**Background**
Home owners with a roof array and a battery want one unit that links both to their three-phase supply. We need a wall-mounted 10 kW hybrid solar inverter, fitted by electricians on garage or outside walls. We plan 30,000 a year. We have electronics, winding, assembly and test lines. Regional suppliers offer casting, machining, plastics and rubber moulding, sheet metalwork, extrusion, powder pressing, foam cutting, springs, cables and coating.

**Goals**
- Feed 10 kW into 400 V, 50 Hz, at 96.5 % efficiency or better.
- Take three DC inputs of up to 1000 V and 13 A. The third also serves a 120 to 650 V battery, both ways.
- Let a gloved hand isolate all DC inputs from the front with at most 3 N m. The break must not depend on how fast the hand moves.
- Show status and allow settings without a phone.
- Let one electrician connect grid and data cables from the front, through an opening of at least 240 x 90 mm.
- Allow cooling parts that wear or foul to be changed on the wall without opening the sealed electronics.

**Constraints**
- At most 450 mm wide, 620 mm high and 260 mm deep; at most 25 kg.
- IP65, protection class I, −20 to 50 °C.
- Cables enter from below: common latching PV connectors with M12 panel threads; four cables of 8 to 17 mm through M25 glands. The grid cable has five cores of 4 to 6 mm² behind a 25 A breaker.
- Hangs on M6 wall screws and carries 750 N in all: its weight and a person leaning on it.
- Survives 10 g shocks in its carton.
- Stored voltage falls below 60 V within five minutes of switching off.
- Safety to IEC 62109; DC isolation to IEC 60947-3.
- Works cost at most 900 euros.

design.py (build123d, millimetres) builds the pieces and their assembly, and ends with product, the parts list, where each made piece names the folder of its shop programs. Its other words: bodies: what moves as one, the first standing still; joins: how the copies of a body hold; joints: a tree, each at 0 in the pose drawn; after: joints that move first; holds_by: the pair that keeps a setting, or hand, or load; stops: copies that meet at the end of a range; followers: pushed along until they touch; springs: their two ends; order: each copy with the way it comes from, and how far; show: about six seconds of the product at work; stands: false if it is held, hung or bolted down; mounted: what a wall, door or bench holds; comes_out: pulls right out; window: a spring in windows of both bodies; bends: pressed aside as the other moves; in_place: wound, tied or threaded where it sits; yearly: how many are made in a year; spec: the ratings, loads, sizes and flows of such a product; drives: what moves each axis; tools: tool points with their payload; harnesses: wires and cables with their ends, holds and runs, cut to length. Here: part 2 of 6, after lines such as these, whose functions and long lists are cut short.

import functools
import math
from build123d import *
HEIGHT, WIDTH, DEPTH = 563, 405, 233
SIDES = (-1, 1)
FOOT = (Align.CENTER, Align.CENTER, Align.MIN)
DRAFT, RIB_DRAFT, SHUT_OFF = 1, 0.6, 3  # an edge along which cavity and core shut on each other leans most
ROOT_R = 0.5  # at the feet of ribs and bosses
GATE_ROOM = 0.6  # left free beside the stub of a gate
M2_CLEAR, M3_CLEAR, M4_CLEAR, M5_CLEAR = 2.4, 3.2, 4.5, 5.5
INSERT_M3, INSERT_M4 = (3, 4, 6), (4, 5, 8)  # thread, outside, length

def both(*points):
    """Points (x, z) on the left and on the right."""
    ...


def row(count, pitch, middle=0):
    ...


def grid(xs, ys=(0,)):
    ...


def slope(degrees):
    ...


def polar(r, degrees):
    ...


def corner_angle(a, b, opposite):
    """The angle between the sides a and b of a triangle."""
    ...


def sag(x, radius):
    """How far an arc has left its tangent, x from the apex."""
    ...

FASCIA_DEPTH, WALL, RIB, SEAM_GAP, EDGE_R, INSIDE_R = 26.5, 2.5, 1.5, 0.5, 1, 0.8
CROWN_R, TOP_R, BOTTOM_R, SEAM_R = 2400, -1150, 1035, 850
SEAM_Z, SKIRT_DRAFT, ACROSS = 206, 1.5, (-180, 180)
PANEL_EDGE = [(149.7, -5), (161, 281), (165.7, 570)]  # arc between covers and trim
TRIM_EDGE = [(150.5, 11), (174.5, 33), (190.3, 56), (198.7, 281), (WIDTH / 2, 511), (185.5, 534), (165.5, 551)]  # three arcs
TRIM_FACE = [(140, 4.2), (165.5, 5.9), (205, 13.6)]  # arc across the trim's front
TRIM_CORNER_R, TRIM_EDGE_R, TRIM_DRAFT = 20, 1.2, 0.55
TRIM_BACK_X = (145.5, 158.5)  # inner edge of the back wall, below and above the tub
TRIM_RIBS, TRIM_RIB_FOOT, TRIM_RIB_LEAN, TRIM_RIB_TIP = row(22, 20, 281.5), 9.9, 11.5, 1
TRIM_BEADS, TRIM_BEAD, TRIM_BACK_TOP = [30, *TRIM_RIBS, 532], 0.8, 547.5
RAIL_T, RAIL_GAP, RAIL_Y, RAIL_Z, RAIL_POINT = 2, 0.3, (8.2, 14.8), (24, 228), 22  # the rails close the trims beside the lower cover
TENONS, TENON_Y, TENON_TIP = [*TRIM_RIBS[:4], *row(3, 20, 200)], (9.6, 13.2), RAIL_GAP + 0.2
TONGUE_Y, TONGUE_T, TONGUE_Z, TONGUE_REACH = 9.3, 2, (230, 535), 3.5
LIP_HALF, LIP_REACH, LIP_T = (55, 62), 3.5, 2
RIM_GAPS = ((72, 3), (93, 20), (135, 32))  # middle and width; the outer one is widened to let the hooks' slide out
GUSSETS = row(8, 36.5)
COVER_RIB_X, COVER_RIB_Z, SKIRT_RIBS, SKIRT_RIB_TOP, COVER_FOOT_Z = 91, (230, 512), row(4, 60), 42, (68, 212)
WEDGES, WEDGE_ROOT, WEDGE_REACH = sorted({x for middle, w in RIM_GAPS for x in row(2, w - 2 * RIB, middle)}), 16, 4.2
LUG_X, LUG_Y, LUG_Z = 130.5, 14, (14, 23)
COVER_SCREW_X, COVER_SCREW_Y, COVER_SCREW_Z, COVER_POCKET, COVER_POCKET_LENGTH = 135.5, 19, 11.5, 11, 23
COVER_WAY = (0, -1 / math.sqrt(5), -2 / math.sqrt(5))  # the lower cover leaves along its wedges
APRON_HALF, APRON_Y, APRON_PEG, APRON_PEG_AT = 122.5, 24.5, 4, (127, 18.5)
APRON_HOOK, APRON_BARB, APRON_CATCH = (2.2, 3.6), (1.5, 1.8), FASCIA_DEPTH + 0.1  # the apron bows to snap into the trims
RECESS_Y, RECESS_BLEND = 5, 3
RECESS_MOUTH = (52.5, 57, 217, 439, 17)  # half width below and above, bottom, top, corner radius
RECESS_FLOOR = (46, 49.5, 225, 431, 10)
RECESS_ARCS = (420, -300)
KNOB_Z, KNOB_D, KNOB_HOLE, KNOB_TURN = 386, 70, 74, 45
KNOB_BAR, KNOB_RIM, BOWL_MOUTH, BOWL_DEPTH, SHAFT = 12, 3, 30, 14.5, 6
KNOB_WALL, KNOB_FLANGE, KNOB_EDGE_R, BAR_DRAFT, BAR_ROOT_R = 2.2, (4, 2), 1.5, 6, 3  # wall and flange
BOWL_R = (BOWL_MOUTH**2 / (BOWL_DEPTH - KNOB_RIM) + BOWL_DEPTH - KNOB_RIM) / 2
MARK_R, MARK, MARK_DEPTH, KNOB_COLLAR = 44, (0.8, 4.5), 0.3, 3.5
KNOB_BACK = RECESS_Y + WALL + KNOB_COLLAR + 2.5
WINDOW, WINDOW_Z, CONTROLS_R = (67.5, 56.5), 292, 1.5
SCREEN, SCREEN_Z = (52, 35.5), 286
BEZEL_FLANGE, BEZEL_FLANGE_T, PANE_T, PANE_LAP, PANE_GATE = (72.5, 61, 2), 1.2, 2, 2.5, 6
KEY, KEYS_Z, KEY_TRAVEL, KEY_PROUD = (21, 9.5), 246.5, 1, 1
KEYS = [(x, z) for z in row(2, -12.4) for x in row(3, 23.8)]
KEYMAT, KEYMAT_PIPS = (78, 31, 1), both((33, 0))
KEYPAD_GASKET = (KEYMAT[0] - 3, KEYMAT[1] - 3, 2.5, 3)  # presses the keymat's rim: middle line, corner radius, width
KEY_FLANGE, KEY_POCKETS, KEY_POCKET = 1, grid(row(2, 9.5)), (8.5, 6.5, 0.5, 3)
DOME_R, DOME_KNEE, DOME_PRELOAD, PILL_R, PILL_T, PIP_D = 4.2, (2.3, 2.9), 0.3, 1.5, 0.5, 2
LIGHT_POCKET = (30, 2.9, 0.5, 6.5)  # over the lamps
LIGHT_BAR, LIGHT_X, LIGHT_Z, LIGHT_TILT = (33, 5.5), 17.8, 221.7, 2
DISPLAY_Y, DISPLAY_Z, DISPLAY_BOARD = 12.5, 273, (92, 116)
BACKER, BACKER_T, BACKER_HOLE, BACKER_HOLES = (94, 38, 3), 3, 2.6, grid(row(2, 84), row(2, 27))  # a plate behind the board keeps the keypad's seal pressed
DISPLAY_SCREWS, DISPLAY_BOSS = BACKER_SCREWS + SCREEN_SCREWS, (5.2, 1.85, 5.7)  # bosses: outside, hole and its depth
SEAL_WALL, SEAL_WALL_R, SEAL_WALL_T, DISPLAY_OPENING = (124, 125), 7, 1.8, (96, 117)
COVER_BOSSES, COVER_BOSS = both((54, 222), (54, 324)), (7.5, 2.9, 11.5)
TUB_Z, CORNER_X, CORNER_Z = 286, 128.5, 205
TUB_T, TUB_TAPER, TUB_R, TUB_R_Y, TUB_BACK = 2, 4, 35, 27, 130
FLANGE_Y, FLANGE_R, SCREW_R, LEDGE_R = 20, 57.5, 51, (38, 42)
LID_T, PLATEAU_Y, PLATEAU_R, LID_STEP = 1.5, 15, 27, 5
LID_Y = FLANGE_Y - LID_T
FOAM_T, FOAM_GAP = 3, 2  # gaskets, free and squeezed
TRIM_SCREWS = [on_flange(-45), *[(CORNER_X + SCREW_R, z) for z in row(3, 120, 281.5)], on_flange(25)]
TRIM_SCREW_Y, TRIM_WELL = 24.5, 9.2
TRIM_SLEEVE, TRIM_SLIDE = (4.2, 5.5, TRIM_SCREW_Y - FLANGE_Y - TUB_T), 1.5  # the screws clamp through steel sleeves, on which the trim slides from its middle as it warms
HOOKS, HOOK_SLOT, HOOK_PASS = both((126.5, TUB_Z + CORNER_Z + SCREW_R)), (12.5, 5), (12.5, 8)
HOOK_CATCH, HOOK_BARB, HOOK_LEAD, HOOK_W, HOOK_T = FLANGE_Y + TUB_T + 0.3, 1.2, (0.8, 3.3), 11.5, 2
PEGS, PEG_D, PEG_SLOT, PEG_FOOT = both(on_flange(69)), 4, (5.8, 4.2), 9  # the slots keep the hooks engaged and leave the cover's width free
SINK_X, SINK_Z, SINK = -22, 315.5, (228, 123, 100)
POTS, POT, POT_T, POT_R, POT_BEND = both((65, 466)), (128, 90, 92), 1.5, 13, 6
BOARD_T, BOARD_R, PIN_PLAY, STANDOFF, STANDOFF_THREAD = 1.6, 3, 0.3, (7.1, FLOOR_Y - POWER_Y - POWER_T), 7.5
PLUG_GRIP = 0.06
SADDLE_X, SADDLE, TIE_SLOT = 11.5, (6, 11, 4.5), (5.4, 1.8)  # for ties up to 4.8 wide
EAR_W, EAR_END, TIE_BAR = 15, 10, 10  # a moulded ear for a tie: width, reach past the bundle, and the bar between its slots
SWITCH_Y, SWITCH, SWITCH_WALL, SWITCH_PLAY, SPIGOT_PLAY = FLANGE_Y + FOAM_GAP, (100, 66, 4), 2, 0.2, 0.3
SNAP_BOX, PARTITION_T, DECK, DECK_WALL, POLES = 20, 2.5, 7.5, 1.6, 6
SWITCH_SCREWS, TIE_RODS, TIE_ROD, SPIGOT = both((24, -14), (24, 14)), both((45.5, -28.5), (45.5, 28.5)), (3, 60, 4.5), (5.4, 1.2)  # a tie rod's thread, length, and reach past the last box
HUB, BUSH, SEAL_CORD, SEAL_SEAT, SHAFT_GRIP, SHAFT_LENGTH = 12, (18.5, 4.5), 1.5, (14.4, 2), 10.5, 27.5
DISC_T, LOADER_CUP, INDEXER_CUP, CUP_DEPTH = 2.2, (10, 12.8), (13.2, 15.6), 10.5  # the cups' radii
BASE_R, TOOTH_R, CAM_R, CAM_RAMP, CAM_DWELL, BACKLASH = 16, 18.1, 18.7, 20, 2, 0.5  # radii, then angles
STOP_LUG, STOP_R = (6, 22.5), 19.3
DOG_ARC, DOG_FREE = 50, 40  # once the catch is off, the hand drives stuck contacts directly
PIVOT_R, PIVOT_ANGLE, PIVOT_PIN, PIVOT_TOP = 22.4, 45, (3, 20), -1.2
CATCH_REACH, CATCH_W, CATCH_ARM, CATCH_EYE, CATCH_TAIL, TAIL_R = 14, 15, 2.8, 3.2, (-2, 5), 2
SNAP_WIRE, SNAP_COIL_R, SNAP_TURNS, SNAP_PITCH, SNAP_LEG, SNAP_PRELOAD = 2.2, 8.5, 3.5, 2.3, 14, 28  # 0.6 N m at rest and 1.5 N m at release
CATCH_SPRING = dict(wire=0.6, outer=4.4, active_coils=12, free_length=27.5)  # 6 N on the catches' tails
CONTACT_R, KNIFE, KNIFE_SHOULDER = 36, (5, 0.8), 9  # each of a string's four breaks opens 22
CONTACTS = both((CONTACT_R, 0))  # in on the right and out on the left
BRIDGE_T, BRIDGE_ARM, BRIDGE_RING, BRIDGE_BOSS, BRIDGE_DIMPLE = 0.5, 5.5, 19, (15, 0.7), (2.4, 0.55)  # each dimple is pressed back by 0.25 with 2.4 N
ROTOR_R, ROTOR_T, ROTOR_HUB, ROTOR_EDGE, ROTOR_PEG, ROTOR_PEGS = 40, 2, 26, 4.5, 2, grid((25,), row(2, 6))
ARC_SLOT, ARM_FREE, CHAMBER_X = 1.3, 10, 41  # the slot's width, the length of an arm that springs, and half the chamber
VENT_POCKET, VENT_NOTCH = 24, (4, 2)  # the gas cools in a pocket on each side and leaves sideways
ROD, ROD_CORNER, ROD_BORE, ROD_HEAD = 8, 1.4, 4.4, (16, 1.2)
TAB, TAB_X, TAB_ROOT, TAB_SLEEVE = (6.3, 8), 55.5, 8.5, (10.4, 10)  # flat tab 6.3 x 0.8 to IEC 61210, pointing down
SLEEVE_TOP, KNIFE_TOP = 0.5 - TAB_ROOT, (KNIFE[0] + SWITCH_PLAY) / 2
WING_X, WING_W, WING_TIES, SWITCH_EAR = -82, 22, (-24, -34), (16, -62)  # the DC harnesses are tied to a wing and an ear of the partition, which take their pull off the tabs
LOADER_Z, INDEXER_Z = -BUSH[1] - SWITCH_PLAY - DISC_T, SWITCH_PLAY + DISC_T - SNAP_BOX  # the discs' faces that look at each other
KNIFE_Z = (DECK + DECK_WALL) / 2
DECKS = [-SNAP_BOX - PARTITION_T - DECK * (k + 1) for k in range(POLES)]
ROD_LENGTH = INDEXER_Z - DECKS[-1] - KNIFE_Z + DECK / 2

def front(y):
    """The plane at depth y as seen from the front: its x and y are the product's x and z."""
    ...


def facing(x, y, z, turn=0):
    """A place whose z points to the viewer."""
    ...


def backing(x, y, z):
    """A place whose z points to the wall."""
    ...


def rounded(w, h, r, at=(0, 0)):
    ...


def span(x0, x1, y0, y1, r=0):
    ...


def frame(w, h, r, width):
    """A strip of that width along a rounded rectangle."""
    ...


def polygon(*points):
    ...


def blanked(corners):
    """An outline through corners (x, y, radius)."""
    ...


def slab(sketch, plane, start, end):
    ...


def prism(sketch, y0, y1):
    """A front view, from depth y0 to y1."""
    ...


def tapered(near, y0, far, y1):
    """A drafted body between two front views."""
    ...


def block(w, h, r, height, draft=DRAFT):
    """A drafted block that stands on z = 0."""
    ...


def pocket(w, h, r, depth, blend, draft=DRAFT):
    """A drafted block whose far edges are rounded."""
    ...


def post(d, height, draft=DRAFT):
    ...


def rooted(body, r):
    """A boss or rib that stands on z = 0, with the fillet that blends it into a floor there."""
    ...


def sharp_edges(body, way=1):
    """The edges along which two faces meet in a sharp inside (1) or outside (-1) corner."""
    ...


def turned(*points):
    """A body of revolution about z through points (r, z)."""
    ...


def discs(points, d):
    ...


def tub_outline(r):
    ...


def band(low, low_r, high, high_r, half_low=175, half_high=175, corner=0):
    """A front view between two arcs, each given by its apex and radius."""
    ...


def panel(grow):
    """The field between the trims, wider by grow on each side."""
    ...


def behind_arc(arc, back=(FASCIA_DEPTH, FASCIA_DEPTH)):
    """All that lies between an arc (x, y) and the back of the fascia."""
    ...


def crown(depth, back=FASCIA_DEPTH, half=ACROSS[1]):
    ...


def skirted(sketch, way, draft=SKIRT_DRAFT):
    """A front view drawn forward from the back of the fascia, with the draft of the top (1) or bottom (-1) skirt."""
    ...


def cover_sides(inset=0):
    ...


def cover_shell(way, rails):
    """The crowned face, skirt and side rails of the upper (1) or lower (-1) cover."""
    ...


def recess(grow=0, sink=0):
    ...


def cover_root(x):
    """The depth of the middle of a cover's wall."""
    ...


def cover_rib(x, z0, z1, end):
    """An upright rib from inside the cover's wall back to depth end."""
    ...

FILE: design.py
def make_upper_cover():
    inside, seal_y, between_rails = RECESS_Y + WALL, PLATEAU_Y - FOAM_GAP, row(2, 2 * PANEL_EDGE[0][0])
    ribs = [cover_rib(side * COVER_RIB_X, *COVER_RIB_Z, PLATEAU_Y) for side in SIDES]
    gussets = [cover_rib(x, TUB_Z + CORNER_Z + FLANGE_R + 0.5, HEIGHT + sag(x, TOP_R) - 1.5, FASCIA_DEPTH - 2) for x in GUSSETS]
    collar = backing(0, inside - 0.5, KNOB_Z) * post(KNOB_HOLE + 4, KNOB_COLLAR + 0.5)
    with BuildPart() as rails:
        add(tapered(span(*ACROSS, *TONGUE_Z), 5, span(*ACROSS, TONGUE_Z[0] + 0.2, TONGUE_Z[1] - 0.2), TONGUE_Y + TONGUE_T))
        add(tapered(panel(-WALL - 0.1), 4, panel(0.1 - WALL), TONGUE_Y + TONGUE_T + 1), mode=Mode.SUBTRACT)
    with BuildPart() as tongues:  # lie behind the trims' edges
        with BuildSketch(front(TONGUE_Y + TONGUE_T)):
            add(panel(TONGUE_REACH))
            add(span(*ACROSS, TONGUE_Z[0] + 1, TONGUE_Z[1] - 1), mode=Mode.INTERSECT)
            add(panel(-RIB), mode=Mode.SUBTRACT)
        extrude(amount=TONGUE_T)
    with BuildPart() as hidden:  # sealing wall and bosses round the display
        with Locations(backing(0, 0, DISPLAY_Z)):
            add(block(*SEAL_WALL, SEAL_WALL_R, seal_y, RIB_DRAFT))
            add(block(*[size - 2 * SEAL_WALL_T for size in SEAL_WALL], SEAL_WALL_R - SEAL_WALL_T, seal_y, -RIB_DRAFT), mode=Mode.SUBTRACT)
        with Locations(*[backing(x, 0, z) for x, z in COVER_BOSSES]):
            add(post(COVER_BOSS[0], PLATEAU_Y))
        with Locations(*[backing(x, 0, z) for x, z in DISPLAY_SCREWS]):
            add(post(DISPLAY_BOSS[0], DISPLAY_Y))
        add(crown(WALL / 2), mode=Mode.INTERSECT)
    with BuildPart() as lip:  # backs the middle of the lower cover's edge
        add(prism(band(SEAM_Z - LIP_REACH, SEAM_R, SEAM_Z + LIP_T, SEAM_R, *LIP_HALF), 2, 8))
        add(crown(WALL + LIP_T), mode=Mode.SUBTRACT)
        add(prism(band(0, SEAM_R, SEAM_Z + SEAM_GAP / 2, SEAM_R), 0, 8) - crown(WALL + 0.2), mode=Mode.SUBTRACT)
    with BuildPart() as seam_rim:  # stiffens the edge; the lower cover's wedges pass its gaps
        add(tapered(band(SEAM_Z + 0.6, SEAM_R, SEAM_Z + 0.9 + RIB, SEAM_R), 0, band(SEAM_Z + 0.85, SEAM_R, SEAM_Z + 0.65 + RIB, SEAM_R), PLATEAU_Y))
        add(crown(WALL / 2), mode=Mode.INTERSECT)
        add(cover_sides(SEAM_GAP), mode=Mode.INTERSECT)
        add([backing(x, 0, SEAM_Z) * block(w, 50, 0, PLATEAU_Y, -DRAFT) for x, w in [(0, 2 * LIP_HALF[1] - RIB), *both(*RIM_GAPS)]], mode=Mode.SUBTRACT)
    with BuildPart() as p:
        add(cover_shell(1, rails.part))
        add(recess(0.6, WALL))
        add(recess(), mode=Mode.SUBTRACT)
        fillet([rim for at in ((0, RECESS_Y, WINDOW_Z), (COVER_RIB_X, 0, WINDOW_Z)) for rim in p.faces().sort_by_distance(at)[0].wires().sort_by(SortBy.LENGTH)[0].edges()], RECESS_BLEND)
        fillet(sharp_edges(p.part).filter_by_position(Axis.X, *between_rails), RECESS_BLEND)
        add(tongues.part)
        fillet(sharp_edges(p.part).sort_by(SortBy.LENGTH)[-4:], INSIDE_R)
        for standing in (hidden.part - recess(0.3, WALL / 2), [*ribs, collar], gussets):
            add(standing)
            fillet(sharp_edges(p.part).filter_by_position(Axis.X, *between_rails), ROOT_R)
        add([lip.part, seam_rim.part])
        for x, z in HOOKS:  # barbs behind the tub's flange
            root, low, (land, tip) = cover_root(x), z - HOOK_SLOT[1] / 2, [HOOK_CATCH + length for length in HOOK_LEAD]
            hook = polygon((root, low - 0.1), (HOOK_CATCH, low + 0.1), (HOOK_CATCH, low - HOOK_BARB), (land, low - HOOK_BARB),
                           (tip, low + HOOK_T - HOOK_BARB), (tip, low + HOOK_T - 0.2), (root, low + HOOK_T + 0.2))
            add(slab(hook, Plane.YZ, x - HOOK_W, x + HOOK_W) & backing(x, root, z) * block(HOOK_W, HOOK_W, 0, FASCIA_DEPTH))
        for x, z in PEGS:
            with Locations(backing(x, cover_root(x), z)):
                add(post(PEG_D + 0.2, FLANGE_Y + TUB_T + 0.5 - cover_root(x), RIB_DRAFT))
                add(block(PEG_FOOT, RIB, 0, LID_Y - cover_root(x), RIB_DRAFT))
        with Locations(backing(0, RECESS_Y - 1, KNOB_Z)):
            add(post(KNOB_HOLE, 10), mode=Mode.SUBTRACT)
        add(prism(Pos(0, KEYS_Z) * frame(*KEYPAD_GASKET[:3], SEAL_WALL_T), inside, DISPLAY_Y - KEYMAT[2] - FOAM_GAP))  # carries the keypad's gasket
        with BuildSketch(front(inside + 0.5)):
            add(rounded(WINDOW[0] + 0.3, WINDOW[1] + 0.3, CONTROLS_R + 0.1, (0, WINDOW_Z)))
            with Locations(*[(x, KEYS_Z + z) for x, z in KEYS]):
                RectangleRounded(KEY[0] + 0.5, KEY[1] + 0.5, CONTROLS_R + 0.25)
            with Locations(*[Location((side * LIGHT_X, LIGHT_Z), side * LIGHT_TILT) for side in SIDES]):
                RectangleRounded(LIGHT_BAR[0] + 0.1, LIGHT_BAR[1] + 0.1, CONTROLS_R + 0.05)
        extrude(amount=inside + 1, mode=Mode.SUBTRACT)
        with BuildSketch(front(RECESS_Y)):  # a bar for on and a ring for off
            add(rounded(*MARK, 0, (0, KNOB_Z - MARK_R)))
            with Locations(Pos(0, KNOB_Z) * Rot(0, 0, KNOB_TURN) * Pos(0, -MARK_R)):
                Circle(MARK[1] / 2)
                Circle(MARK[1] / 2 - MARK[0], mode=Mode.SUBTRACT)
        extrude(amount=-MARK_DEPTH, mode=Mode.SUBTRACT)
        for places, y, (_, *hole) in ((COVER_BOSSES, PLATEAU_Y, COVER_BOSS), (DISPLAY_SCREWS, DISPLAY_Y, DISPLAY_BOSS)):
            with Locations(*[facing(x, y, z) for x, z in places]):
                add(post(*hole, RIB_DRAFT), mode=Mode.SUBTRACT)
    return p.part


def screw_pockets():
    with BuildPart() as p:
        for x, y in both((COVER_SCREW_X, COVER_SCREW_Y)):
            add(Pos(x, y, COVER_SCREW_Z) * Rot(180, 0, 0) * block(COVER_POCKET, COVER_POCKET_LENGTH, 0, FASCIA_DEPTH + COVER_POCKET_LENGTH, -RIB_DRAFT))
            add(slab(discs([(x, y)], M4_CLEAR), Plane.XY, COVER_SCREW_Z, LUG_Z[0]))
    return p.part


def make_lower_cover():
    with BuildPart() as rails:  # stand on the inner lid
        add(tapered(panel(-1.5), 6, panel(-1.65), PLATEAU_Y))
        add(tapered(panel(-3.1), 6, panel(-2.95), PLATEAU_Y), mode=Mode.SUBTRACT)
        add(tapered(span(*ACROSS, *COVER_FOOT_Z), 5, span(*ACROSS, COVER_FOOT_Z[0] + 2, COVER_FOOT_Z[1] - 2), PLATEAU_Y + 1), mode=Mode.INTERSECT)
    with BuildPart() as seats:
        with Locations(*[backing(side * COVER_SCREW_X, 5.5, LUG_Z[0] - 4.5) for side in SIDES]):
            add(block(COVER_POCKET + 2 * RIB + 0.4, 9.2, 0, FASCIA_DEPTH - 5.5, RIB_DRAFT))
        add(skirted(band(1, BOTTOM_R, HEIGHT, TOP_R), -1), mode=Mode.INTERSECT)
    with BuildPart() as p:
        add(cover_shell(-1, rails.part))
        add(seats.part)
        add([cover_rib(x, sag(x, BOTTOM_R) + RIB, SKIRT_RIB_TOP, LID_Y) for x in SKIRT_RIBS])
        for x in [side * x for side in SIDES for x in WEDGES]:  # reach behind the upper cover
            y, z = sag(x, CROWN_R) + WALL, SEAM_Z + sag(x, SEAM_R)
            tip = y + WEDGE_REACH * COVER_WAY[1] / COVER_WAY[2]
            wedge = polygon((y - 1, z - WEDGE_ROOT), (y - 1, z - 0.6), (y + 0.1, z - 0.6), (y + 0.1, z + 0.2), (tip, z + WEDGE_REACH), (tip + RIB, z + WEDGE_REACH), (tip + RIB, z - 3))
            add(slab(wedge, Plane.YZ, x - RIB / 2, x + RIB / 2))
        add(screw_pockets(), mode=Mode.SUBTRACT)
    return p.part


def trim_outline(inset=0):
    with BuildSketch() as s:
        with BuildLine():
            for k in (0, 2, 4):
                ThreePointArc(*TRIM_EDGE[k:k + 3])
            Polyline(TRIM_EDGE[-1], (110, 575), (110, -10), TRIM_EDGE[0])
        make_face()
        if inset:
            offset(amount=-inset, kind=Kind.INTERSECTION)
        fillet(s.vertices().sort_by(Axis.X)[-2:], TRIM_CORNER_R - inset)
    return s.sketch


def trim_room(inset, back):
    with BuildPart() as p:
        add(behind_arc([(x, y + inset) for x, y in TRIM_FACE], back))
        add(prism(trim_outline(inset), 0, FASCIA_DEPTH), mode=Mode.INTERSECT)
    return p.part


def trim_pockets():
    """What is sunk into the trim from behind."""
    with BuildPart() as p:
        add(prism(rounded(APRON_PEG, APRON_PEG, 0.5, APRON_PEG_AT), APRON_Y, FASCIA_DEPTH))
        with BuildSketch(front(FASCIA_DEPTH)):  # cores the lug out
            with Locations((COVER_SCREW_X + 5, LUG_Z[0] + 2)):
                add(polygon((0, 0), (13, 0), (18.5, 5), (0, 5)))
        extrude(amount=FASCIA_DEPTH - LUG_Y - 2, taper=DRAFT)
        add(prism(span(COVER_SCREW_X - 4, COVER_SCREW_X + 3.5, LUG_Z[0] + 2, LUG_Z[1] - 2, 0.5), APRON_Y - 0.5, FASCIA_DEPTH))
        add(prism(discs(TRIM_SCREWS, TRIM_WELL), TRIM_SCREW_Y, FASCIA_DEPTH + 1))
        with BuildSketch(front(FASCIA_DEPTH)):
            add(discs(TRIM_SCREWS[2:3], TRIM_SLEEVE[1] + 0.2))
            with Locations(*TRIM_SCREWS[:2], *TRIM_SCREWS[3:]):
                SlotCenterToCenter(TRIM_SLIDE, TRIM_SLEEVE[1] + 0.2, rotation=90)
        extrude(amount=FASCIA_DEPTH - FLANGE_Y - TUB_T)
    return p.part


def insert_hole():
    return slab(discs([(COVER_SCREW_X, COVER_SCREW_Y)], INSERT_M4[1]), Plane.XY, -30, LUG_Z[1])


def trim_stub(x, y, low, high):
    """A block from x out to the trim's edge and from y to its back, drafted for the core."""
    outer = WIDTH / 2
    lean = (outer - x) * slope(TRIM_DRAFT)
    with BuildPart() as p:
        add(prism(polygon((x, low), (outer, low - lean), (outer, high + lean), (x, high)), 0, FASCIA_DEPTH))
        split(bisect_by=Plane((x, y, 0), z_dir=(slope(TRIM_DRAFT), 1, 0)))
    return p.part


def trim_ribs(heights, grow=0):
    """Ribs from the trim's open edge outward, drafted for the core."""
    inner, outer, tip = PANEL_EDGE[0][0], WIDTH / 2, TRIM_RIB_TIP / 2 + grow
    root = tip + (outer - inner) * slope(TRIM_DRAFT)
    with BuildPart() as p:
        with BuildSketch(front(FASCIA_DEPTH)):
            with Locations(*grid((0,), heights)):
                add(polygon((inner, -tip), (outer, -root), (outer, root), (inner, tip)))
        extrude(amount=FASCIA_DEPTH)
    return p.part


def tenon_ribs(grow=0):
    """Low ribs that end in a shoulder and a tenon for the rail."""
    with BuildPart() as p:
        add(trim_ribs(TENONS, grow))
        split(bisect_by=Plane((PANEL_EDGE[1][0], TENON_Y[1] + grow, 0), z_dir=(slope(TRIM_DRAFT), -1, 0)))
        add(prism(panel(TENON_TIP + RAIL_T), 0, TENON_Y[0] - grow), mode=Mode.SUBTRACT)
    return p.part


@functools.cache
def make_right_trim():
    ledge, flange_back, outer = CORNER_X + LEDGE_R[1] + 4.5, FLANGE_Y + TUB_T, WIDTH / 2
    with BuildPart() as ribs:  # straddle the flanges of lid and tub
        add(trim_ribs(TRIM_RIBS))
        split(bisect_by=Plane.YZ.offset(ledge))
        add(slab(polygon((ledge - 1, LID_Y - 0.5), (ledge + 12, LID_Y - 0.1), (ledge + 12, flange_back + 0.1), (ledge - 1, flange_back + 0.5)), Plane.XY, 0, HEIGHT), mode=Mode.SUBTRACT)
        add([trim_stub(x - TRIM_WELL / 2 - WALL, flange_back + 0.15, *row(2, TRIM_WELL + WALL, z)) for x, z in TRIM_SCREWS])
        add(prism(tub_outline(LEDGE_R[1] + 4.2), 0, FASCIA_DEPTH), mode=Mode.SUBTRACT)
        add(trim_room(1, (FASCIA_DEPTH - 1, FASCIA_DEPTH - 1)), mode=Mode.INTERSECT)
    with BuildPart() as tenons:
        add(tenon_ribs())
        add(prism(panel(TENON_TIP), 0, FASCIA_DEPTH), mode=Mode.SUBTRACT)
        add(trim_room(1, (APRON_Y, APRON_Y)), mode=Mode.INTERSECT)
    with BuildPart() as hollow:  # flat where the ribs stand
        add(trim_room(WALL, (APRON_Y + 0.3, APRON_Y - 0.4)))
        split(bisect_by=Plane((ledge, TRIM_RIB_FOOT, 0), z_dir=(-slope(TRIM_RIB_LEAN), 1, 0)))
        fillet(hollow.edges().filter_by(Axis.Y).filter_by_position(Axis.X, TRIM_FACE[0][0] + 1, ledge), TRIM_CORNER_R)
        fillet(sharp_edges(hollow.part, -1).filter_by_position(Axis.X, TRIM_FACE[0][0] + 1, outer), WALL / 2)
    with BuildSketch() as open_back:
        add(panel(0))
        add([span(TRIM_BACK_X[0], outer, LUG_Z[0] + 2, TUB_Z), span(TRIM_BACK_X[1], outer, TUB_Z, TRIM_BACK_TOP)], mode=Mode.SUBTRACT)
        add(tub_outline(LEDGE_R[0] - 0.5))
    with BuildSketch() as beads:
        add([span(TRIM_BACK_X[z > TUB_Z] + 1, outer, z - RIB / 2, z + RIB / 2) for z in TRIM_BEADS])
        add(trim_outline(3), mode=Mode.INTERSECT)
        add(tub_outline(LEDGE_R[0]), mode=Mode.SUBTRACT)
    with BuildPart() as lug:  # takes the lower cover's screw and the apron's hook
        add(trim_stub(APRON_HALF + 0.5, LUG_Y, LUG_Z[0] + 0.18, LUG_Z[1] - 0.18))
        add(slab(polygon((APRON_HALF, 0), (LUG_X, 0), (LUG_X, APRON_Y), (APRON_HALF, APRON_Y + 0.08)), Plane.XY, 0, HEIGHT), mode=Mode.SUBTRACT)
        add(prism(trim_outline(WALL / 2), 0, FASCIA_DEPTH + 1), mode=Mode.INTERSECT)
    with BuildPart() as p:
        add(behind_arc(TRIM_FACE))
        add(prism(trim_outline(), 0, FASCIA_DEPTH), mode=Mode.INTERSECT)
        face = p.faces().sort_by_distance((180, 0, TUB_Z))[0]
        fillet([e for e in face.edges() if e.center().X > TRIM_FACE[0][0] + 1], TRIM_EDGE_R)
        add(hollow.part, mode=Mode.SUBTRACT)
        add(prism(panel(0), 0, APRON_Y), mode=Mode.SUBTRACT)
        add(prism(open_back.sketch, flange_back, FASCIA_DEPTH), mode=Mode.SUBTRACT)
        add(ribs.part)
        fillet(sharp_edges(p.part).filter_by_position(Axis.Z, TRIM_BEADS[0], TRIM_BEADS[-1]), ROOT_R)
        add(tenons.part)
        add(prism(beads.sketch, FASCIA_DEPTH, FASCIA_DEPTH + TRIM_BEAD))
        add(lug.part)
        add([trim_pockets(), insert_hole()], mode=Mode.SUBTRACT)
    return p.part


def make_left_trim():
    with BuildPart() as p:
        add(make_right_trim())
        mirror(about=Plane.YZ, mode=Mode.REPLACE)
    return p.part


def make_right_rail():
    (near, far), (low, high) = RAIL_Y, RAIL_Z
    with BuildPart() as p:
        with BuildSketch(Plane.YZ):
            add(polygon((near, low), (near + RIB, low), (far, low + RAIL_POINT), (far, high), (near, high)))
        extrude(amount=WIDTH / 2)
        add(prism(panel(RAIL_GAP + RAIL_T) - panel(RAIL_GAP), 0, FASCIA_DEPTH), mode=Mode.INTERSECT)
        add(tenon_ribs(-PLUG_GRIP / 2), mode=Mode.SUBTRACT)
    return p.part


def make_left_rail():
    with BuildPart() as p:
        add(make_right_rail())
        mirror(about=Plane.YZ, mode=Mode.REPLACE)
    return p.part


def make_apron():
    (x, z), (t, height), (barb, lead) = APRON_PEG_AT, APRON_HOOK, APRON_BARB
    edge = x + APRON_PEG / 2 - 0.1
    hook = polygon((edge - t, APRON_Y), (edge, APRON_Y), (edge, APRON_CATCH), (edge + barb, APRON_CATCH), (edge + barb, APRON_CATCH + 0.3),
                   (edge - 0.1, APRON_CATCH + lead), (edge - t + 0.1, APRON_CATCH + lead))
    with BuildSketch() as plate:
        add(band(WALL + 0.5, BOTTOM_R, HEIGHT, TOP_R))
        add(span(-APRON_HALF, APRON_HALF, 0, LUG_Z[1]), mode=Mode.INTERSECT)
    with BuildPart() as p:
        add(prism(span(APRON_HALF - RIB, edge - 0.2, LUG_Z[0] + 0.5, LUG_Z[1]), APRON_Y - 2, APRON_Y))
        add(slab(hook, Plane.XY, *row(2, height, z)))
        mirror(about=Plane.YZ)
        add(prism(plate.sketch, APRON_Y, FASCIA_DEPTH))
        add(prism(span(0.2 - edge, edge - 0.2, LUG_Z[1] - 2, LUG_Z[1]), APRON_Y - 3, APRON_Y))  # stiffening rib
    return p.part


# Controls
def finger_scoops(grow):
    """The two hollows beside the knob's bar."""
    with BuildPart() as p:
        with Locations((0, 0, BOWL_R - BOWL_DEPTH)):
            Sphere(BOWL_R + grow, rotation=(0, -90, 0))
        split(bisect_by=Plane((KNOB_BAR / 2 - grow, 0, 0), z_dir=(1, 0, slope(BAR_DRAFT))))
        fillet(p.faces().filter_by(GeomType.PLANE).edges(), BAR_ROOT_R + grow)
        mirror(about=Plane.YZ)
    return p.part


def make_knob():
    r, wall, back, deep, (flange, t) = KNOB_D / 2, KNOB_WALL, -KNOB_BACK, -BOWL_DEPTH - KNOB_RIM, KNOB_FLANGE
    with BuildPart() as room:
        add(turned((0, -KNOB_RIM), (r - wall - 0.2, -KNOB_RIM - 3), (r - wall + 0.1, deep - 1), (0, deep - 1)))
        fillet(room.edges().filter_by(GeomType.CIRCLE).sort_by(Axis.Z)[-1], wall / 2)
        add(finger_scoops(wall), mode=Mode.SUBTRACT)
        fillet(room.edges(Select.NEW), wall / 2)
        with Locations(Rot(180, 0, 0)):
            add(block(KNOB_BAR + 3, SHAFT + 4.5, 1, BOWL_DEPTH + 1.5), mode=Mode.SUBTRACT)
        fillet(room.edges(Select.NEW), ROOT_R)
    with BuildPart() as p:
        with BuildSketch(Plane.XZ) as profile:
            with BuildLine():
                bar_end = (BOWL_MOUTH - 2.2, 1 - KNOB_RIM)
                TangentArc((0, -0.1), bar_end, tangent=(1, 0))
                Polyline(bar_end, (BOWL_MOUTH - 1.2, -KNOB_RIM - 1), (BOWL_MOUTH + 0.5, -KNOB_RIM), (r - 0.2, -KNOB_RIM),
                         (r, back + t), (r + flange, back + t), (r + flange, back), (r - KNOB_RIM, back), (r - KNOB_RIM, deep), (0, deep), (0, -0.1))
            make_face()
            fillet(profile.vertices().sort_by_distance((r, -KNOB_RIM))[0], KNOB_EDGE_R)
            fillet(profile.vertices().sort_by_distance((r, back + t))[0], t / 2)
        revolve(axis=Axis.Z)
        add(finger_scoops(0), mode=Mode.SUBTRACT)
        fillet(p.faces().sort_by_distance((0, 0, 0))[0].outer_wire().edges(), EDGE_R)
        add(room.part, mode=Mode.SUBTRACT)
        with Locations((0, 0, deep)):
            add(block(SHAFT + 0.15, SHAFT + 0.15, 0, -4 - deep, 0.55), mode=Mode.SUBTRACT)  # wedges on the switch's square shaft
            with Locations(*grid(row(2, SHAFT - ROOT_R / 2), row(2, SHAFT - ROOT_R / 2))):
                add(post(2 * ROOT_R, -4 - deep, 0.55), mode=Mode.SUBTRACT)  # round reliefs in the socket's corners
    return p.part


def screen(grow=0):
    return rounded(SCREEN[0] + 2 * grow, SCREEN[1] + 2 * grow, 0.5 + grow, (0, SCREEN_Z - WINDOW_Z))


def pane_seat():
    """Takes the window either way round, with room for the stub of its gate"""
    with BuildSketch() as s:
        add(screen(PANE_LAP + 0.1))
        add(rounded(SCREEN[0] + 2 * (PANE_LAP + 0.1 + GATE_ROOM), PANE_GATE + 2, 0.5, (0, SCREEN_Z - WINDOW_Z)))
    return s.sketch


def make_bezel():
    with BuildPart() as p:
        add(slab(rounded(*WINDOW, CONTROLS_R), Plane.XY, 0, WALL))
        add(slab(rounded(*BEZEL_FLANGE), Plane.XY, -BEZEL_FLANGE_T, 0))  # bonded flange
        add(slab(screen(), Plane.XY, 0, WALL), mode=Mode.SUBTRACT)
        add(slab(pane_seat(), Plane.XY, -BEZEL_FLANGE_T, WALL / 2), mode=Mode.SUBTRACT)
    return p.part


def make_window():
    with BuildPart() as p:
        extrude(screen(PANE_LAP), -PANE_T)
    return p.part


def make_light_bar():
    low, high, lean = RECESS_MOUTH[2], RECESS_FLOOR[2], RECESS_Y / (RECESS_FLOOR[2] - RECESS_MOUTH[2])
    middle = DISPLAY_Y - RECESS_Y * (LIGHT_Z - sag(LIGHT_X, RECESS_ARCS[0]) - low) / (high - low)
    with BuildPart() as p:
        add(block(LIGHT_BAR[0] + 0.2, LIGHT_BAR[1] + 0.2, CONTROLS_R + 0.1, DISPLAY_Y, RIB_DRAFT))
        split(bisect_by=Plane((0, 0, middle + 0.2), z_dir=(0, lean, 1)), keep=Keep.BOTTOM)
        add(block(*LIGHT_POCKET), mode=Mode.SUBTRACT)
    return p.part


def make_key():
    """z = 0 is the flange's face, behind the cover."""
    skirt = DISPLAY_Y - KEYMAT[2] - KEY_TRAVEL - RECESS_Y - WALL
    with BuildPart() as p:
        add(block(*KEY, CONTROLS_R, WALL + KEY_PROUD))
        fillet(p.edges().group_by(Axis.Z)[-1], 0.6)
        add(slab(rounded(*[size + 2 * KEY_FLANGE for size in KEY], CONTROLS_R), Plane.XY, -skirt, 0))
        with Locations((0, 0, -skirt)):
            add(block(KEY[0] - 0.6, KEY[1] - 0.6, 0.5, skirt - KEY_FLANGE), mode=Mode.SUBTRACT)
        with Locations(*[(*at, -KEY_FLANGE) for at in KEY_POCKETS]):
            add(block(*KEY_POCKET), mode=Mode.SUBTRACT)
    return p.part


def make_keymat():
    """Under each key a thin cone buckles, and its pill meets the display board"""
    t, top, (r, z) = KEYMAT[2], DISPLAY_Y - RECESS_Y - WALL - KEY_FLANGE + DOME_PRELOAD, DOME_KNEE
    with BuildPart() as p:
        add(slab(rounded(*KEYMAT[:2], 2), Plane.XY, 0, t))
        add(slab(discs(KEYMAT_PIPS, PIP_D), Plane.XY, -BOARD_T - 1, 0))
        with Locations(*KEYS):
            add(turned((0, t), (DOME_R, t), (r, z), (r - 0.1, top), (0, top)))
            add(turned((0, KEY_TRAVEL + PILL_T), (PILL_R, KEY_TRAVEL + PILL_T), (PILL_R + 0.1, z - 0.5), (r - 0.2, z - 0.5), (DOME_R - 0.6, t - 0.1), (DOME_R - 0.5, 0), (0, 0)), mode=Mode.SUBTRACT)
    return p.part


def make_key_pill():
    return slab(discs([(0, 0)], 2 * PILL_R), Plane.XY, KEY_TRAVEL, KEY_TRAVEL + PILL_T)


def make_keypad_backer():
    with BuildPart() as p:
        extrude(rounded(*BACKER), BACKER_T)
        with Locations(*BACKER_HOLES, *KEYMAT_PIPS):
            Hole(BACKER_HOLE / 2)
    return p.part


def make_display_frame():
    with BuildPart() as p:
        Box(WINDOW[0] + 1, WINDOW[1] + 1, 3.6, align=FOOT)
        add(slab(rounded(*SCREEN, 0, (0, SCREEN_Z - WINDOW_Z)), Plane.XY, 1.5, 4), mode=Mode.SUBTRACT)
    return p.part


def make_display_glass():
    with BuildPart() as p:
        add(slab(rounded(*SCREEN, 0, (0, SCREEN_Z - WINDOW_Z)), Plane.XY, 1.5, 3.3))
    return p.part


# DC disconnector. The knob turns the loading disc and winds the spring against the indexing disc, which a catch holds. After 39 degrees the cam
# has lifted that catch; the indexing disc flies after it with the rod and all six rotors, and the other catch drops in behind its tooth.
# The arcs are drawn on opposite sides, each 22 long in a narrow slot of gassing plastic: at 25 V a break and 15 V a millimetre, a string's four take 1400 V.
NOSE_ANGLE = PIVOT_ANGLE - corner_angle(PIVOT_R, CAM_R, CATCH_REACH)
CATCH_SWING = corner_angle(PIVOT_R, CATCH_REACH, CAM_R) - corner_angle(PIVOT_R, CATCH_REACH, BASE_R)
PIVOTS = both(polar(PIVOT_R, PIVOT_ANGLE))
MECHANISM_Z, OVER = (LOADER_Z + INDEXER_Z) / 2, Rot(180, 0, 0)
SQUARED = Rot(0, 0, KNOB_TURN / 2)  # how the shaft lies in a disc that stands at mid-travel
CATCH_PLACES = [Pos(*PIVOTS[0], MECHANISM_Z) * Rot(0, 180, 0), Pos(*PIVOTS[1], MECHANISM_Z) * Rot(0, 0, -CATCH_SWING)]  # one lifted, one engaged
TAILS = [(place * Pos(*CATCH_TAIL)).position for place in CATCH_PLACES]
CATCH_SPRING_PLACE, CATCH_SPRING_FITTED = Plane(TAILS[0], z_dir=TAILS[1] - TAILS[0]).offset(TAIL_R).location, (TAILS[1] - TAILS[0]).length - 2 * TAIL_R

def make_snap_box():
    """The mounting face is z = 0"""
    (w, h, _), wall, (seat, seat_depth) = SWITCH, SWITCH_WALL, SEAL_SEAT
    stop_length = h / 2 / math.cos(math.radians(KNOB_TURN / 2)) + wall - STOP_R
    thinner = 2 * SNAP_BOX * slope(0.55)  # the ribs, at the rim
    with BuildPart() as rooms:
        with BuildSketch(Plane.XY.offset(-SNAP_BOX)) as rim:
            Rectangle(w - 2 * wall, h - 2 * wall)
            add(discs(TIE_RODS, INSERT_M3[1] + 2 * wall - thinner), mode=Mode.SUBTRACT)
            for side in SIDES:
                with Locations(Rot(0, 0, side * KNOB_TURN / 2) * Pos(side * (STOP_LUG[0] + wall) / 2, 0)):
                    add(rounded(wall - thinner, stop_length, 0, (0, -STOP_R - stop_length / 2)), mode=Mode.SUBTRACT)  # a stop for both discs
                    add(rounded(w / 2, RIB - thinner, 0, (side * w / 4, -(STOP_R + STOP_LUG[1]) / 2)), mode=Mode.SUBTRACT)  # and the strut that takes its blow
            fillet(rim.vertices().sort_by_distance((0, 0))[6:], wall / 2)  # all but the stops' noses
        extrude(amount=SNAP_BOX - wall, taper=0.55)
        fillet(rooms.edges().group_by(Axis.Z)[-1], INSIDE_R)
    with BuildPart() as p:
        with Locations((0, 0, -SNAP_BOX)):
            add(pocket(*SWITCH, SNAP_BOX, wall))
        add(rooms.part, mode=Mode.SUBTRACT)
        for places, d, height in (([(0, 0)], *BUSH), (PIVOTS, 2 * PIVOT_PIN[0], BUSH[1]), (SWITCH_SCREWS, INSERT_M4[1] + 2 * wall, INSERT_M4[2] + 1 + wall)):
            with Locations(*[Pos(*at, -wall) * OVER for at in places]):
                add(rooted(post(d, height - wall), ROOT_R))
        extrude(discs([(0, 0)], HUB + SWITCH_PLAY), -BUSH[1], mode=Mode.SUBTRACT)
        add(slab(discs([(0, 0)], seat), Plane.XY, -BUSH[1], seat_depth - BUSH[1]), mode=Mode.SUBTRACT)
        add(slab(discs(PIVOTS, PIVOT_PIN[0] + SWITCH_PLAY / 4), Plane.XY, -BUSH[1], PIVOT_TOP), mode=Mode.SUBTRACT)
        with Locations(*[Pos(*at) * OVER for at in SWITCH_SCREWS]):
            add(post(INSERT_M4[1], INSERT_M4[2] + 1, 0.55), mode=Mode.SUBTRACT)
        with Locations(*[(*at, -SNAP_BOX) for at in TIE_RODS]):
            add(post(INSERT_M3[1], SNAP_BOX - 2 * wall, 0.55), mode=Mode.SUBTRACT)
    return p.part


def disc_outline(top_r, reach, ramp):
    """A base circle with a stop lug toward -y and a raised sector about it, whose top ends reach degrees past a catch's nose."""
    top, foot = polar(top_r, NOSE_ANGLE + reach), polar(BASE_R, NOSE_ANGLE + reach + ramp)
    with BuildSketch() as s:
        with BuildLine():
            ThreePointArc((-top[0], top[1]), (0, -top_r), top)
            ThreePointArc(foot, (0, BASE_R), (-foot[0], foot[1]))
            for side in SIDES:
                flank = [(side * x, y) for x, y in (top, polar((top_r + BASE_R) / 2, NOSE_ANGLE + reach + ramp / 2), foot)]
                ThreePointArc(*flank) if ramp else Line(*flank[::2])
        make_face()
        add(span(-STOP_LUG[0] / 2, STOP_LUG[0] / 2, -STOP_LUG[1], 0, 0.5))
    return s.sketch


def spring_cup(inside, outside):
    """A wall round the snap spring, with a window toward -y whose edges both legs press on."""
    with BuildPart() as p:
        add(post(2 * outside, CUP_DEPTH, RIB_DRAFT))
        add(post(2 * inside, CUP_DEPTH, -RIB_DRAFT), mode=Mode.SUBTRACT)
        with Locations((0, -outside)):
            add(block(2 * SNAP_COIL_R + SNAP_WIRE, 2 * outside, 0, CUP_DEPTH, -0.5), mode=Mode.SUBTRACT)
        split(bisect_by=Plane((0, 1 - outside + sag(SNAP_COIL_R + SNAP_WIRE / 2, outside), 0), z_dir=(0, 1, -slope(DRAFT))))
    return p.part


def dog_sector(arc, grow):
    """A part of the loading disc's cup, about +y."""
    with BuildSketch() as s:
        Circle(LOADER_CUP[1] + grow)
        Circle(LOADER_CUP[0] - grow, mode=Mode.SUBTRACT)
        add(polygon((0, 0), *[polar(2 * BASE_R, angle) for angle in row(3, arc / 2, 90)]), mode=Mode.INTERSECT)
    return s.sketch


def make_loading_disc():
    """The hub runs in the snap box's bush and seal, and goes on as the spring's arbor"""
    top = -LOADER_Z - SWITCH_PLAY
    with BuildPart() as p:
        extrude(disc_outline(CAM_R, CAM_DWELL - KNOB_TURN / 2, CAM_RAMP), DISC_T)
        Cylinder(HUB / 2, top, align=FOOT)
        chamfer(p.edges().sort_by(Axis.Z)[-1], 0.4)
        with Locations(Rot(0, 180, 0)):
            add([spring_cup(*LOADER_CUP), post(HUB, CUP_DEPTH), slab(dog_sector(DOG_ARC, -SWITCH_PLAY), Plane.XY, CUP_DEPTH, CUP_DEPTH + DISC_T)])
        with Locations((0, 0, -CUP_DEPTH)):
            add(post(HUB - 2 * DISC_T, CUP_DEPTH + top - SHAFT_GRIP - SWITCH_WALL), mode=Mode.SUBTRACT)
        with Locations(Pos(0, 0, top) * SQUARED * OVER):
            add(block(SHAFT + 0.1, SHAFT + 0.1, 0, SHAFT_GRIP, 0.55), mode=Mode.SUBTRACT)  # wedges on the shaft
    return p.part


def rod_section(play=0):
    with BuildSketch() as s:
        Rectangle(ROD + play, ROD + play)
        chamfer(s.vertices(), ROD_CORNER)
    return s.sketch


def rod_head(play=0, ends=0):
    return rounded(ROD_HEAD[0] + 2 * ends, ROD + play - 2 * ROD_CORNER, 0)


def make_indexing_disc():
    foot = DECKS[0] + KNIFE_Z + DECK / 2 - INDEXER_Z  # the hub reaches through the partition to the first rotor
    with BuildPart() as p:
        extrude(disc_outline(TOOTH_R, KNOB_TURN / 2 - BACKLASH, 0), -DISC_T)
        add(spring_cup(*INDEXER_CUP))
        extrude(discs([(0, 0)], HUB), foot)
        extrude(dog_sector(DOG_ARC + 2 * DOG_FREE, SWITCH_PLAY / 2), -DISC_T, mode=Mode.SUBTRACT)
        extrude(rod_section(SWITCH_PLAY / 2), foot, mode=Mode.SUBTRACT)
        extrude(rod_head(SWITCH_PLAY / 2, GATE_ROOM), -ROD_HEAD[1], mode=Mode.SUBTRACT)
    return p.part


def make_switch_shaft():
    with BuildPart() as p:
        Box(SHAFT, SHAFT, SHAFT_LENGTH, align=FOOT)
    return p.part


def make_snap_spring():
    """The coil's middle is the origin, and both legs point to -y"""
    height = SNAP_TURNS * SNAP_PITCH
    with BuildPart() as p:
        with BuildLine():
            coil = Helix(SNAP_PITCH, height, SNAP_COIL_R, center=(0, 0, -height / 2))
        with BuildSketch(Plane(coil @ 0, z_dir=(0, 1, 0))):
            Circle(SNAP_WIRE / 2)
        sweep(is_frenet=True)
        extrude(p.faces().sort_by(SortBy.AREA)[:2], SNAP_LEG, dir=(0, -1, 0))
    return p.part


def make_catch():
    """About its pivot and middle plane, lifted onto the cam"""
    axis = polar(-PIVOT_R, PIVOT_ANGLE)
    with BuildPart() as p:
        with BuildSketch():
            with Locations(axis):
                Circle(CAM_R + CATCH_ARM)
                Circle(CAM_R, mode=Mode.SUBTRACT)
            Circle(CATCH_REACH, mode=Mode.INTERSECT)
            split(bisect_by=Plane.XZ.rotated((0, 0, PIVOT_ANGLE)))
            Circle(CATCH_EYE)
            SlotCenterPoint([v / 2 for v in CATCH_TAIL], CATCH_TAIL, 2 * TAIL_R)
        extrude(amount=CATCH_W / 2, taper=0.5)
        mirror(about=Plane.XY)
        with Locations(Pos(*CATCH_TAIL) * Rot(0, 0, CATCH_SWING / 2) * Rot(0, -90, 0)):
            add(post(2.6, TAIL_R + 3, 5))  # peg for the spring
        Hole(PIVOT_PIN[0] / 2 + SWITCH_PLAY / 4)
    return p.part


def make_catch_spring():
    return washer(CATCH_SPRING["outer"] - 2 * CATCH_SPRING["wire"], CATCH_SPRING["outer"], CATCH_SPRING_FITTED)


def deck_outline():
    with BuildSketch() as s:
        RectangleRounded(*SWITCH)
        add(span(*row(2, 2 * (TAB_X + DECK_WALL) + TAB_SLEEVE[0]), SLEEVE_TOP - TAB_SLEEVE[1], KNIFE_TOP + DECK_WALL))
    return s.sketch


def knife_notches(through, play):
    """Where the fixed contacts pass the chamber's wall and the tops of their sleeves."""
    return [rounded(*size, 0, (side * x, y)) for side in SIDES for x, y, size in ((CHAMBER_X + DECK_WALL / 2, 0, (through, KNIFE[0] + play)),
                                                                                  (TAB_X, SLEEVE_TOP + DECK_WALL / 2, (TAB[0] + play, through)))]


def deck(height):
    """A block on z = 0 whose underside closes the next contact box: spigots locate it, and tongues hold its fixed contacts down."""
    with BuildPart() as p:
        extrude(deck_outline(), height, taper=RIB_DRAFT)
        extrude(discs(TIE_RODS, SPIGOT[0]), -SPIGOT[1])
        with BuildSketch():
            add(knife_notches(DECK_WALL - SWITCH_PLAY, 0))
        extrude(amount=KNIFE_Z + KNIFE[1] / 2 - DECK)
        Hole((HUB + SWITCH_PLAY) / 2)
        with Locations(*TIE_RODS):
            Hole(M3_CLEAR / 2)
    return p.part


def tie_slots():
    """A tie passes both, round a bundle that lies along x."""
    with BuildSketch() as s:
        with GridLocations(0, TIE_BAR + TIE_SLOT[1], 1, 2):
            RectangleRounded(*TIE_SLOT, 0.5)
    return s.sketch


def tie_ear(at, root):
    """Reaches along y from that root to a tie"""
    with BuildSketch() as s:
        add(span(*row(2, EAR_W, at[0]), root, at[1] + math.copysign(EAR_END, at[1] - root), 3))
        with Locations(at):
            add(tie_slots(), mode=Mode.SUBTRACT)
    return s.sketch


def tie_wing():
    """Reaches round the left tabs"""
    (outer, inner), top, knee, foot = row(2, WING_W, WING_X), KNIFE_TOP, SLEEVE_TOP - TAB_SLEEVE[1] + DECK_WALL, WING_TIES[-1] - 7
    with BuildSketch() as s:
        add(blanked([(-TAB_X, top, 1), (inner, top, 8), (outer, knee, 8), (outer, foot, 4), (inner, foot, 4), (inner, knee, 4), (-TAB_X, knee, 1)]))
        with Locations(*grid((WING_X,), WING_TIES)):
            add(tie_slots(), rotation=90, mode=Mode.SUBTRACT)
    return s.sketch


def make_partition():
    """Between the snap box and the first contact box"""
    with BuildPart() as p:
        add(deck(PARTITION_T))
        with BuildSketch():
            add([tie_wing(), tie_ear(SWITCH_EAR, -SWITCH[1] / 3)])
        extrude(amount=PARTITION_T, taper=RIB_DRAFT)
        add(slab(discs(PIVOTS, PIVOT_PIN[0] + SWITCH_PLAY / 2), Plane.XY, PARTITION_T + SNAP_BOX + PIVOT_TOP - PIVOT_PIN[1] - SWITCH_PLAY, PARTITION_T), mode=Mode.SUBTRACT)
    return p.part


def make_contact_box():
    """An arc chamber; on each side a pocket that traps a fixed contact's elbow, a sleeve round its tab, and a vent"""
    (w, h, _), wall, (near, far) = SWITCH, DECK_WALL, row(2, TAB_SLEEVE[0], TAB_X)
    inner, outer = CHAMBER_X + wall, w / 2 - wall
    beside = [(inner, far, SLEEVE_TOP + wall, KNIFE_TOP), (near, far, -h, SLEEVE_TOP), (inner, outer, KNIFE_TOP + wall, VENT_POCKET), (inner, outer, -VENT_POCKET, SLEEVE_TOP)]
    rooms = [(-CHAMBER_X, CHAMBER_X, wall - h / 2, h / 2 - wall), *beside, *[(-x1, -x0, y0, y1) for x0, x1, y0, y1 in beside]]
    with BuildPart() as p:
        add(deck(DECK))
        add([Pos((x0 + x1) / 2, (y0 + y1) / 2, DECK) * OVER * pocket(x1 - x0, y1 - y0, 0.8, DECK - wall, 0.4, RIB_DRAFT) for x0, x1, y0, y1 in rooms], mode=Mode.SUBTRACT)
        with BuildSketch(Plane.XY.offset(KNIFE_Z - KNIFE[1] / 2)):
            add(knife_notches(wall + 1, SWITCH_PLAY))
        with BuildSketch(Plane.XY.offset(DECK - VENT_NOTCH[1])):
            with Locations(*both((inner - wall / 2, VENT_POCKET - VENT_NOTCH[0]), (outer + wall / 2, KNIFE_TOP + wall + VENT_NOTCH[0]))):
                Rectangle(wall + 1, VENT_NOTCH[0])
        extrude(amount=DECK, taper=-RIB_DRAFT, mode=Mode.SUBTRACT)
        add(slab(discs(TIE_RODS, SPIGOT[0] + SPIGOT_PLAY), Plane.XY, DECK - SPIGOT[1] - SWITCH_PLAY, DECK), mode=Mode.SUBTRACT)
    return p.part


def knife_corners():
    """Knife, shoulder and tab of the right contact as (x, y, radius), about the switch's axis."""
    half, foot, tip = KNIFE[0] / 2, SLEEVE_TOP + DECK_WALL + SWITCH_PLAY / 2, -TAB_ROOT - TAB[1]
    (left, right), (near, far) = row(2, KNIFE_SHOULDER, TAB_X), row(2, TAB[0], TAB_X)
    return [(CONTACT_R - half, -half, 2), (left, -half, 0.5), (left, foot, 0.5), (near, foot, 0.4), (near, tip, 1.5),
            (far, tip, 1.5), (far, foot, 0.4), (right, foot, 0.5), (right, half, 0.5), (CONTACT_R - half, half, 2)]


def make_fixed_contact():
    with BuildPart() as p:
        extrude(blanked(knife_corners()), KNIFE[1], dir=(0, 0, 1))
    return p.part


def bridge_outline(grow=0, past=0):
    with BuildSketch() as s:
        Circle(BRIDGE_RING / 2 + grow)
        SlotCenterToCenter(2 * (CONTACT_R + past), BRIDGE_ARM + 2 * grow)
        fillet([v for v in s.vertices() if abs(v.X) < BRIDGE_RING], 1)
    return s.sketch


def make_contact_bridge():
    """Two of them lie boss to boss, and pinch both knives between their dimples; knives and dimples are wiped with contact grease"""
    with BuildPart() as p:
        extrude(bridge_outline(), BRIDGE_T)
        for places, (d, height) in (([(0, 0)], BRIDGE_BOSS), (CONTACTS, BRIDGE_DIMPLE)):
            for z, mode in ((BRIDGE_T, Mode.ADD), (0, Mode.SUBTRACT)):
                with Locations(*[(*at, z) for at in places]):
                    Cone(d / 2 + height, d / 2, height, align=FOOT, mode=mode)
        Hole((HUB + SWITCH_PLAY) / 2)
    return p.part


def make_rotor_half():
    """Two wings about x. The halves meet on z = 0 round the bridge, which lies along either edge; their rims leave the slot for knives and arcs"""
    seat, back, knife_tip = BRIDGE_BOSS[1] + BRIDGE_T, ARC_SLOT / 2 + ROTOR_T, CONTACT_R - KNIFE[0] / 2
    with BuildSketch() as wings:
        with Locations((-ROTOR_EDGE / math.sin(math.radians(KNOB_TURN / 2)), 0)):
            add(polygon((0, 0), *[polar(2 * ROTOR_R, angle) for angle in row(2, KNOB_TURN)]))
        Circle(ROTOR_R, mode=Mode.INTERSECT)
        fillet([v for v in wings.vertices() if abs(v.Y) > 1], 3)
        mirror(about=Plane.YZ)
        Circle(ROTOR_HUB / 2)
    with BuildSketch() as beds:
        for angle in row(2, KNOB_TURN):
            Rectangle(2 * ROTOR_R + 2, BRIDGE_ARM + SWITCH_PLAY, rotation=angle)
        Circle((BRIDGE_RING + 1) / 2)
    with BuildPart() as p:
        extrude(wings.sketch, back, dir=(0, 0, 1))
        add(washer(2 * knife_tip - 2, 2 * ROTOR_R + 2, ARC_SLOT / 2), mode=Mode.SUBTRACT)
        extrude(beds.sketch, seat, mode=Mode.SUBTRACT)
        extrude(beds.sketch - discs([(0, 0)], 2 * (CONTACT_R - ARM_FREE)), seat + 2 * SWITCH_PLAY, mode=Mode.SUBTRACT)  # room for the arms to spring
        Cylinder(HUB / 2, DECK / 2, align=FOOT)
        extrude(discs(ROTOR_PEGS[:1], ROTOR_PEG), -ROTOR_T)
        extrude(discs(ROTOR_PEGS[1:], ROTOR_PEG), DECK, mode=Mode.SUBTRACT)
        extrude(rod_section(SWITCH_PLAY / 2), DECK, mode=Mode.SUBTRACT)
    return p.part


def make_switch_rod():
    """A hollow square along x, from the last rotor to its head, which the spring's arbor keeps in the indexing disc"""
    with BuildPart() as p:
        add(slab(rod_section(), Plane.YZ, 0, ROD_LENGTH))
        chamfer(p.edges().group_by(Axis.X)[0], 0.5)
        add(slab(rod_head(), Plane.YZ, ROD_LENGTH - ROD_HEAD[1], ROD_LENGTH))
        with Locations(Rot(0, 90, 0), Pos(ROD_LENGTH, 0) * Rot(0, -90, 0) * Rot(0, 0, 180)):
            add(post(ROD_BORE, ROD_LENGTH / 2, 0.55), mode=Mode.SUBTRACT)
    return p.part


def make_shaft_seal():
    with BuildPart() as p:
        Torus((HUB + SEAL_CORD) / 2, SEAL_CORD / 2)
    return p.part


def make_tie_rod():
    with BuildPart() as p:
        extrude(discs([(0, 0)], TIE_ROD[0]), -TIE_ROD[1])
    return p.part


def make_catch_pin():
    with BuildPart() as p:
        Cylinder(PIVOT_PIN[0] / 2, PIVOT_PIN[1], align=FOOT)
        chamfer(p.edges().filter_by(GeomType.CIRCLE), 0.3)
    return p.part


# Tub, lids and gaskets
def on_sink(points):
    return [(SINK_X + x, SINK_Z + z) for x, z in points]


def on_pots(points):
    return [(a + side * x, b + z) for side, (a, b) in zip(SIDES, POTS) for x, z in points]
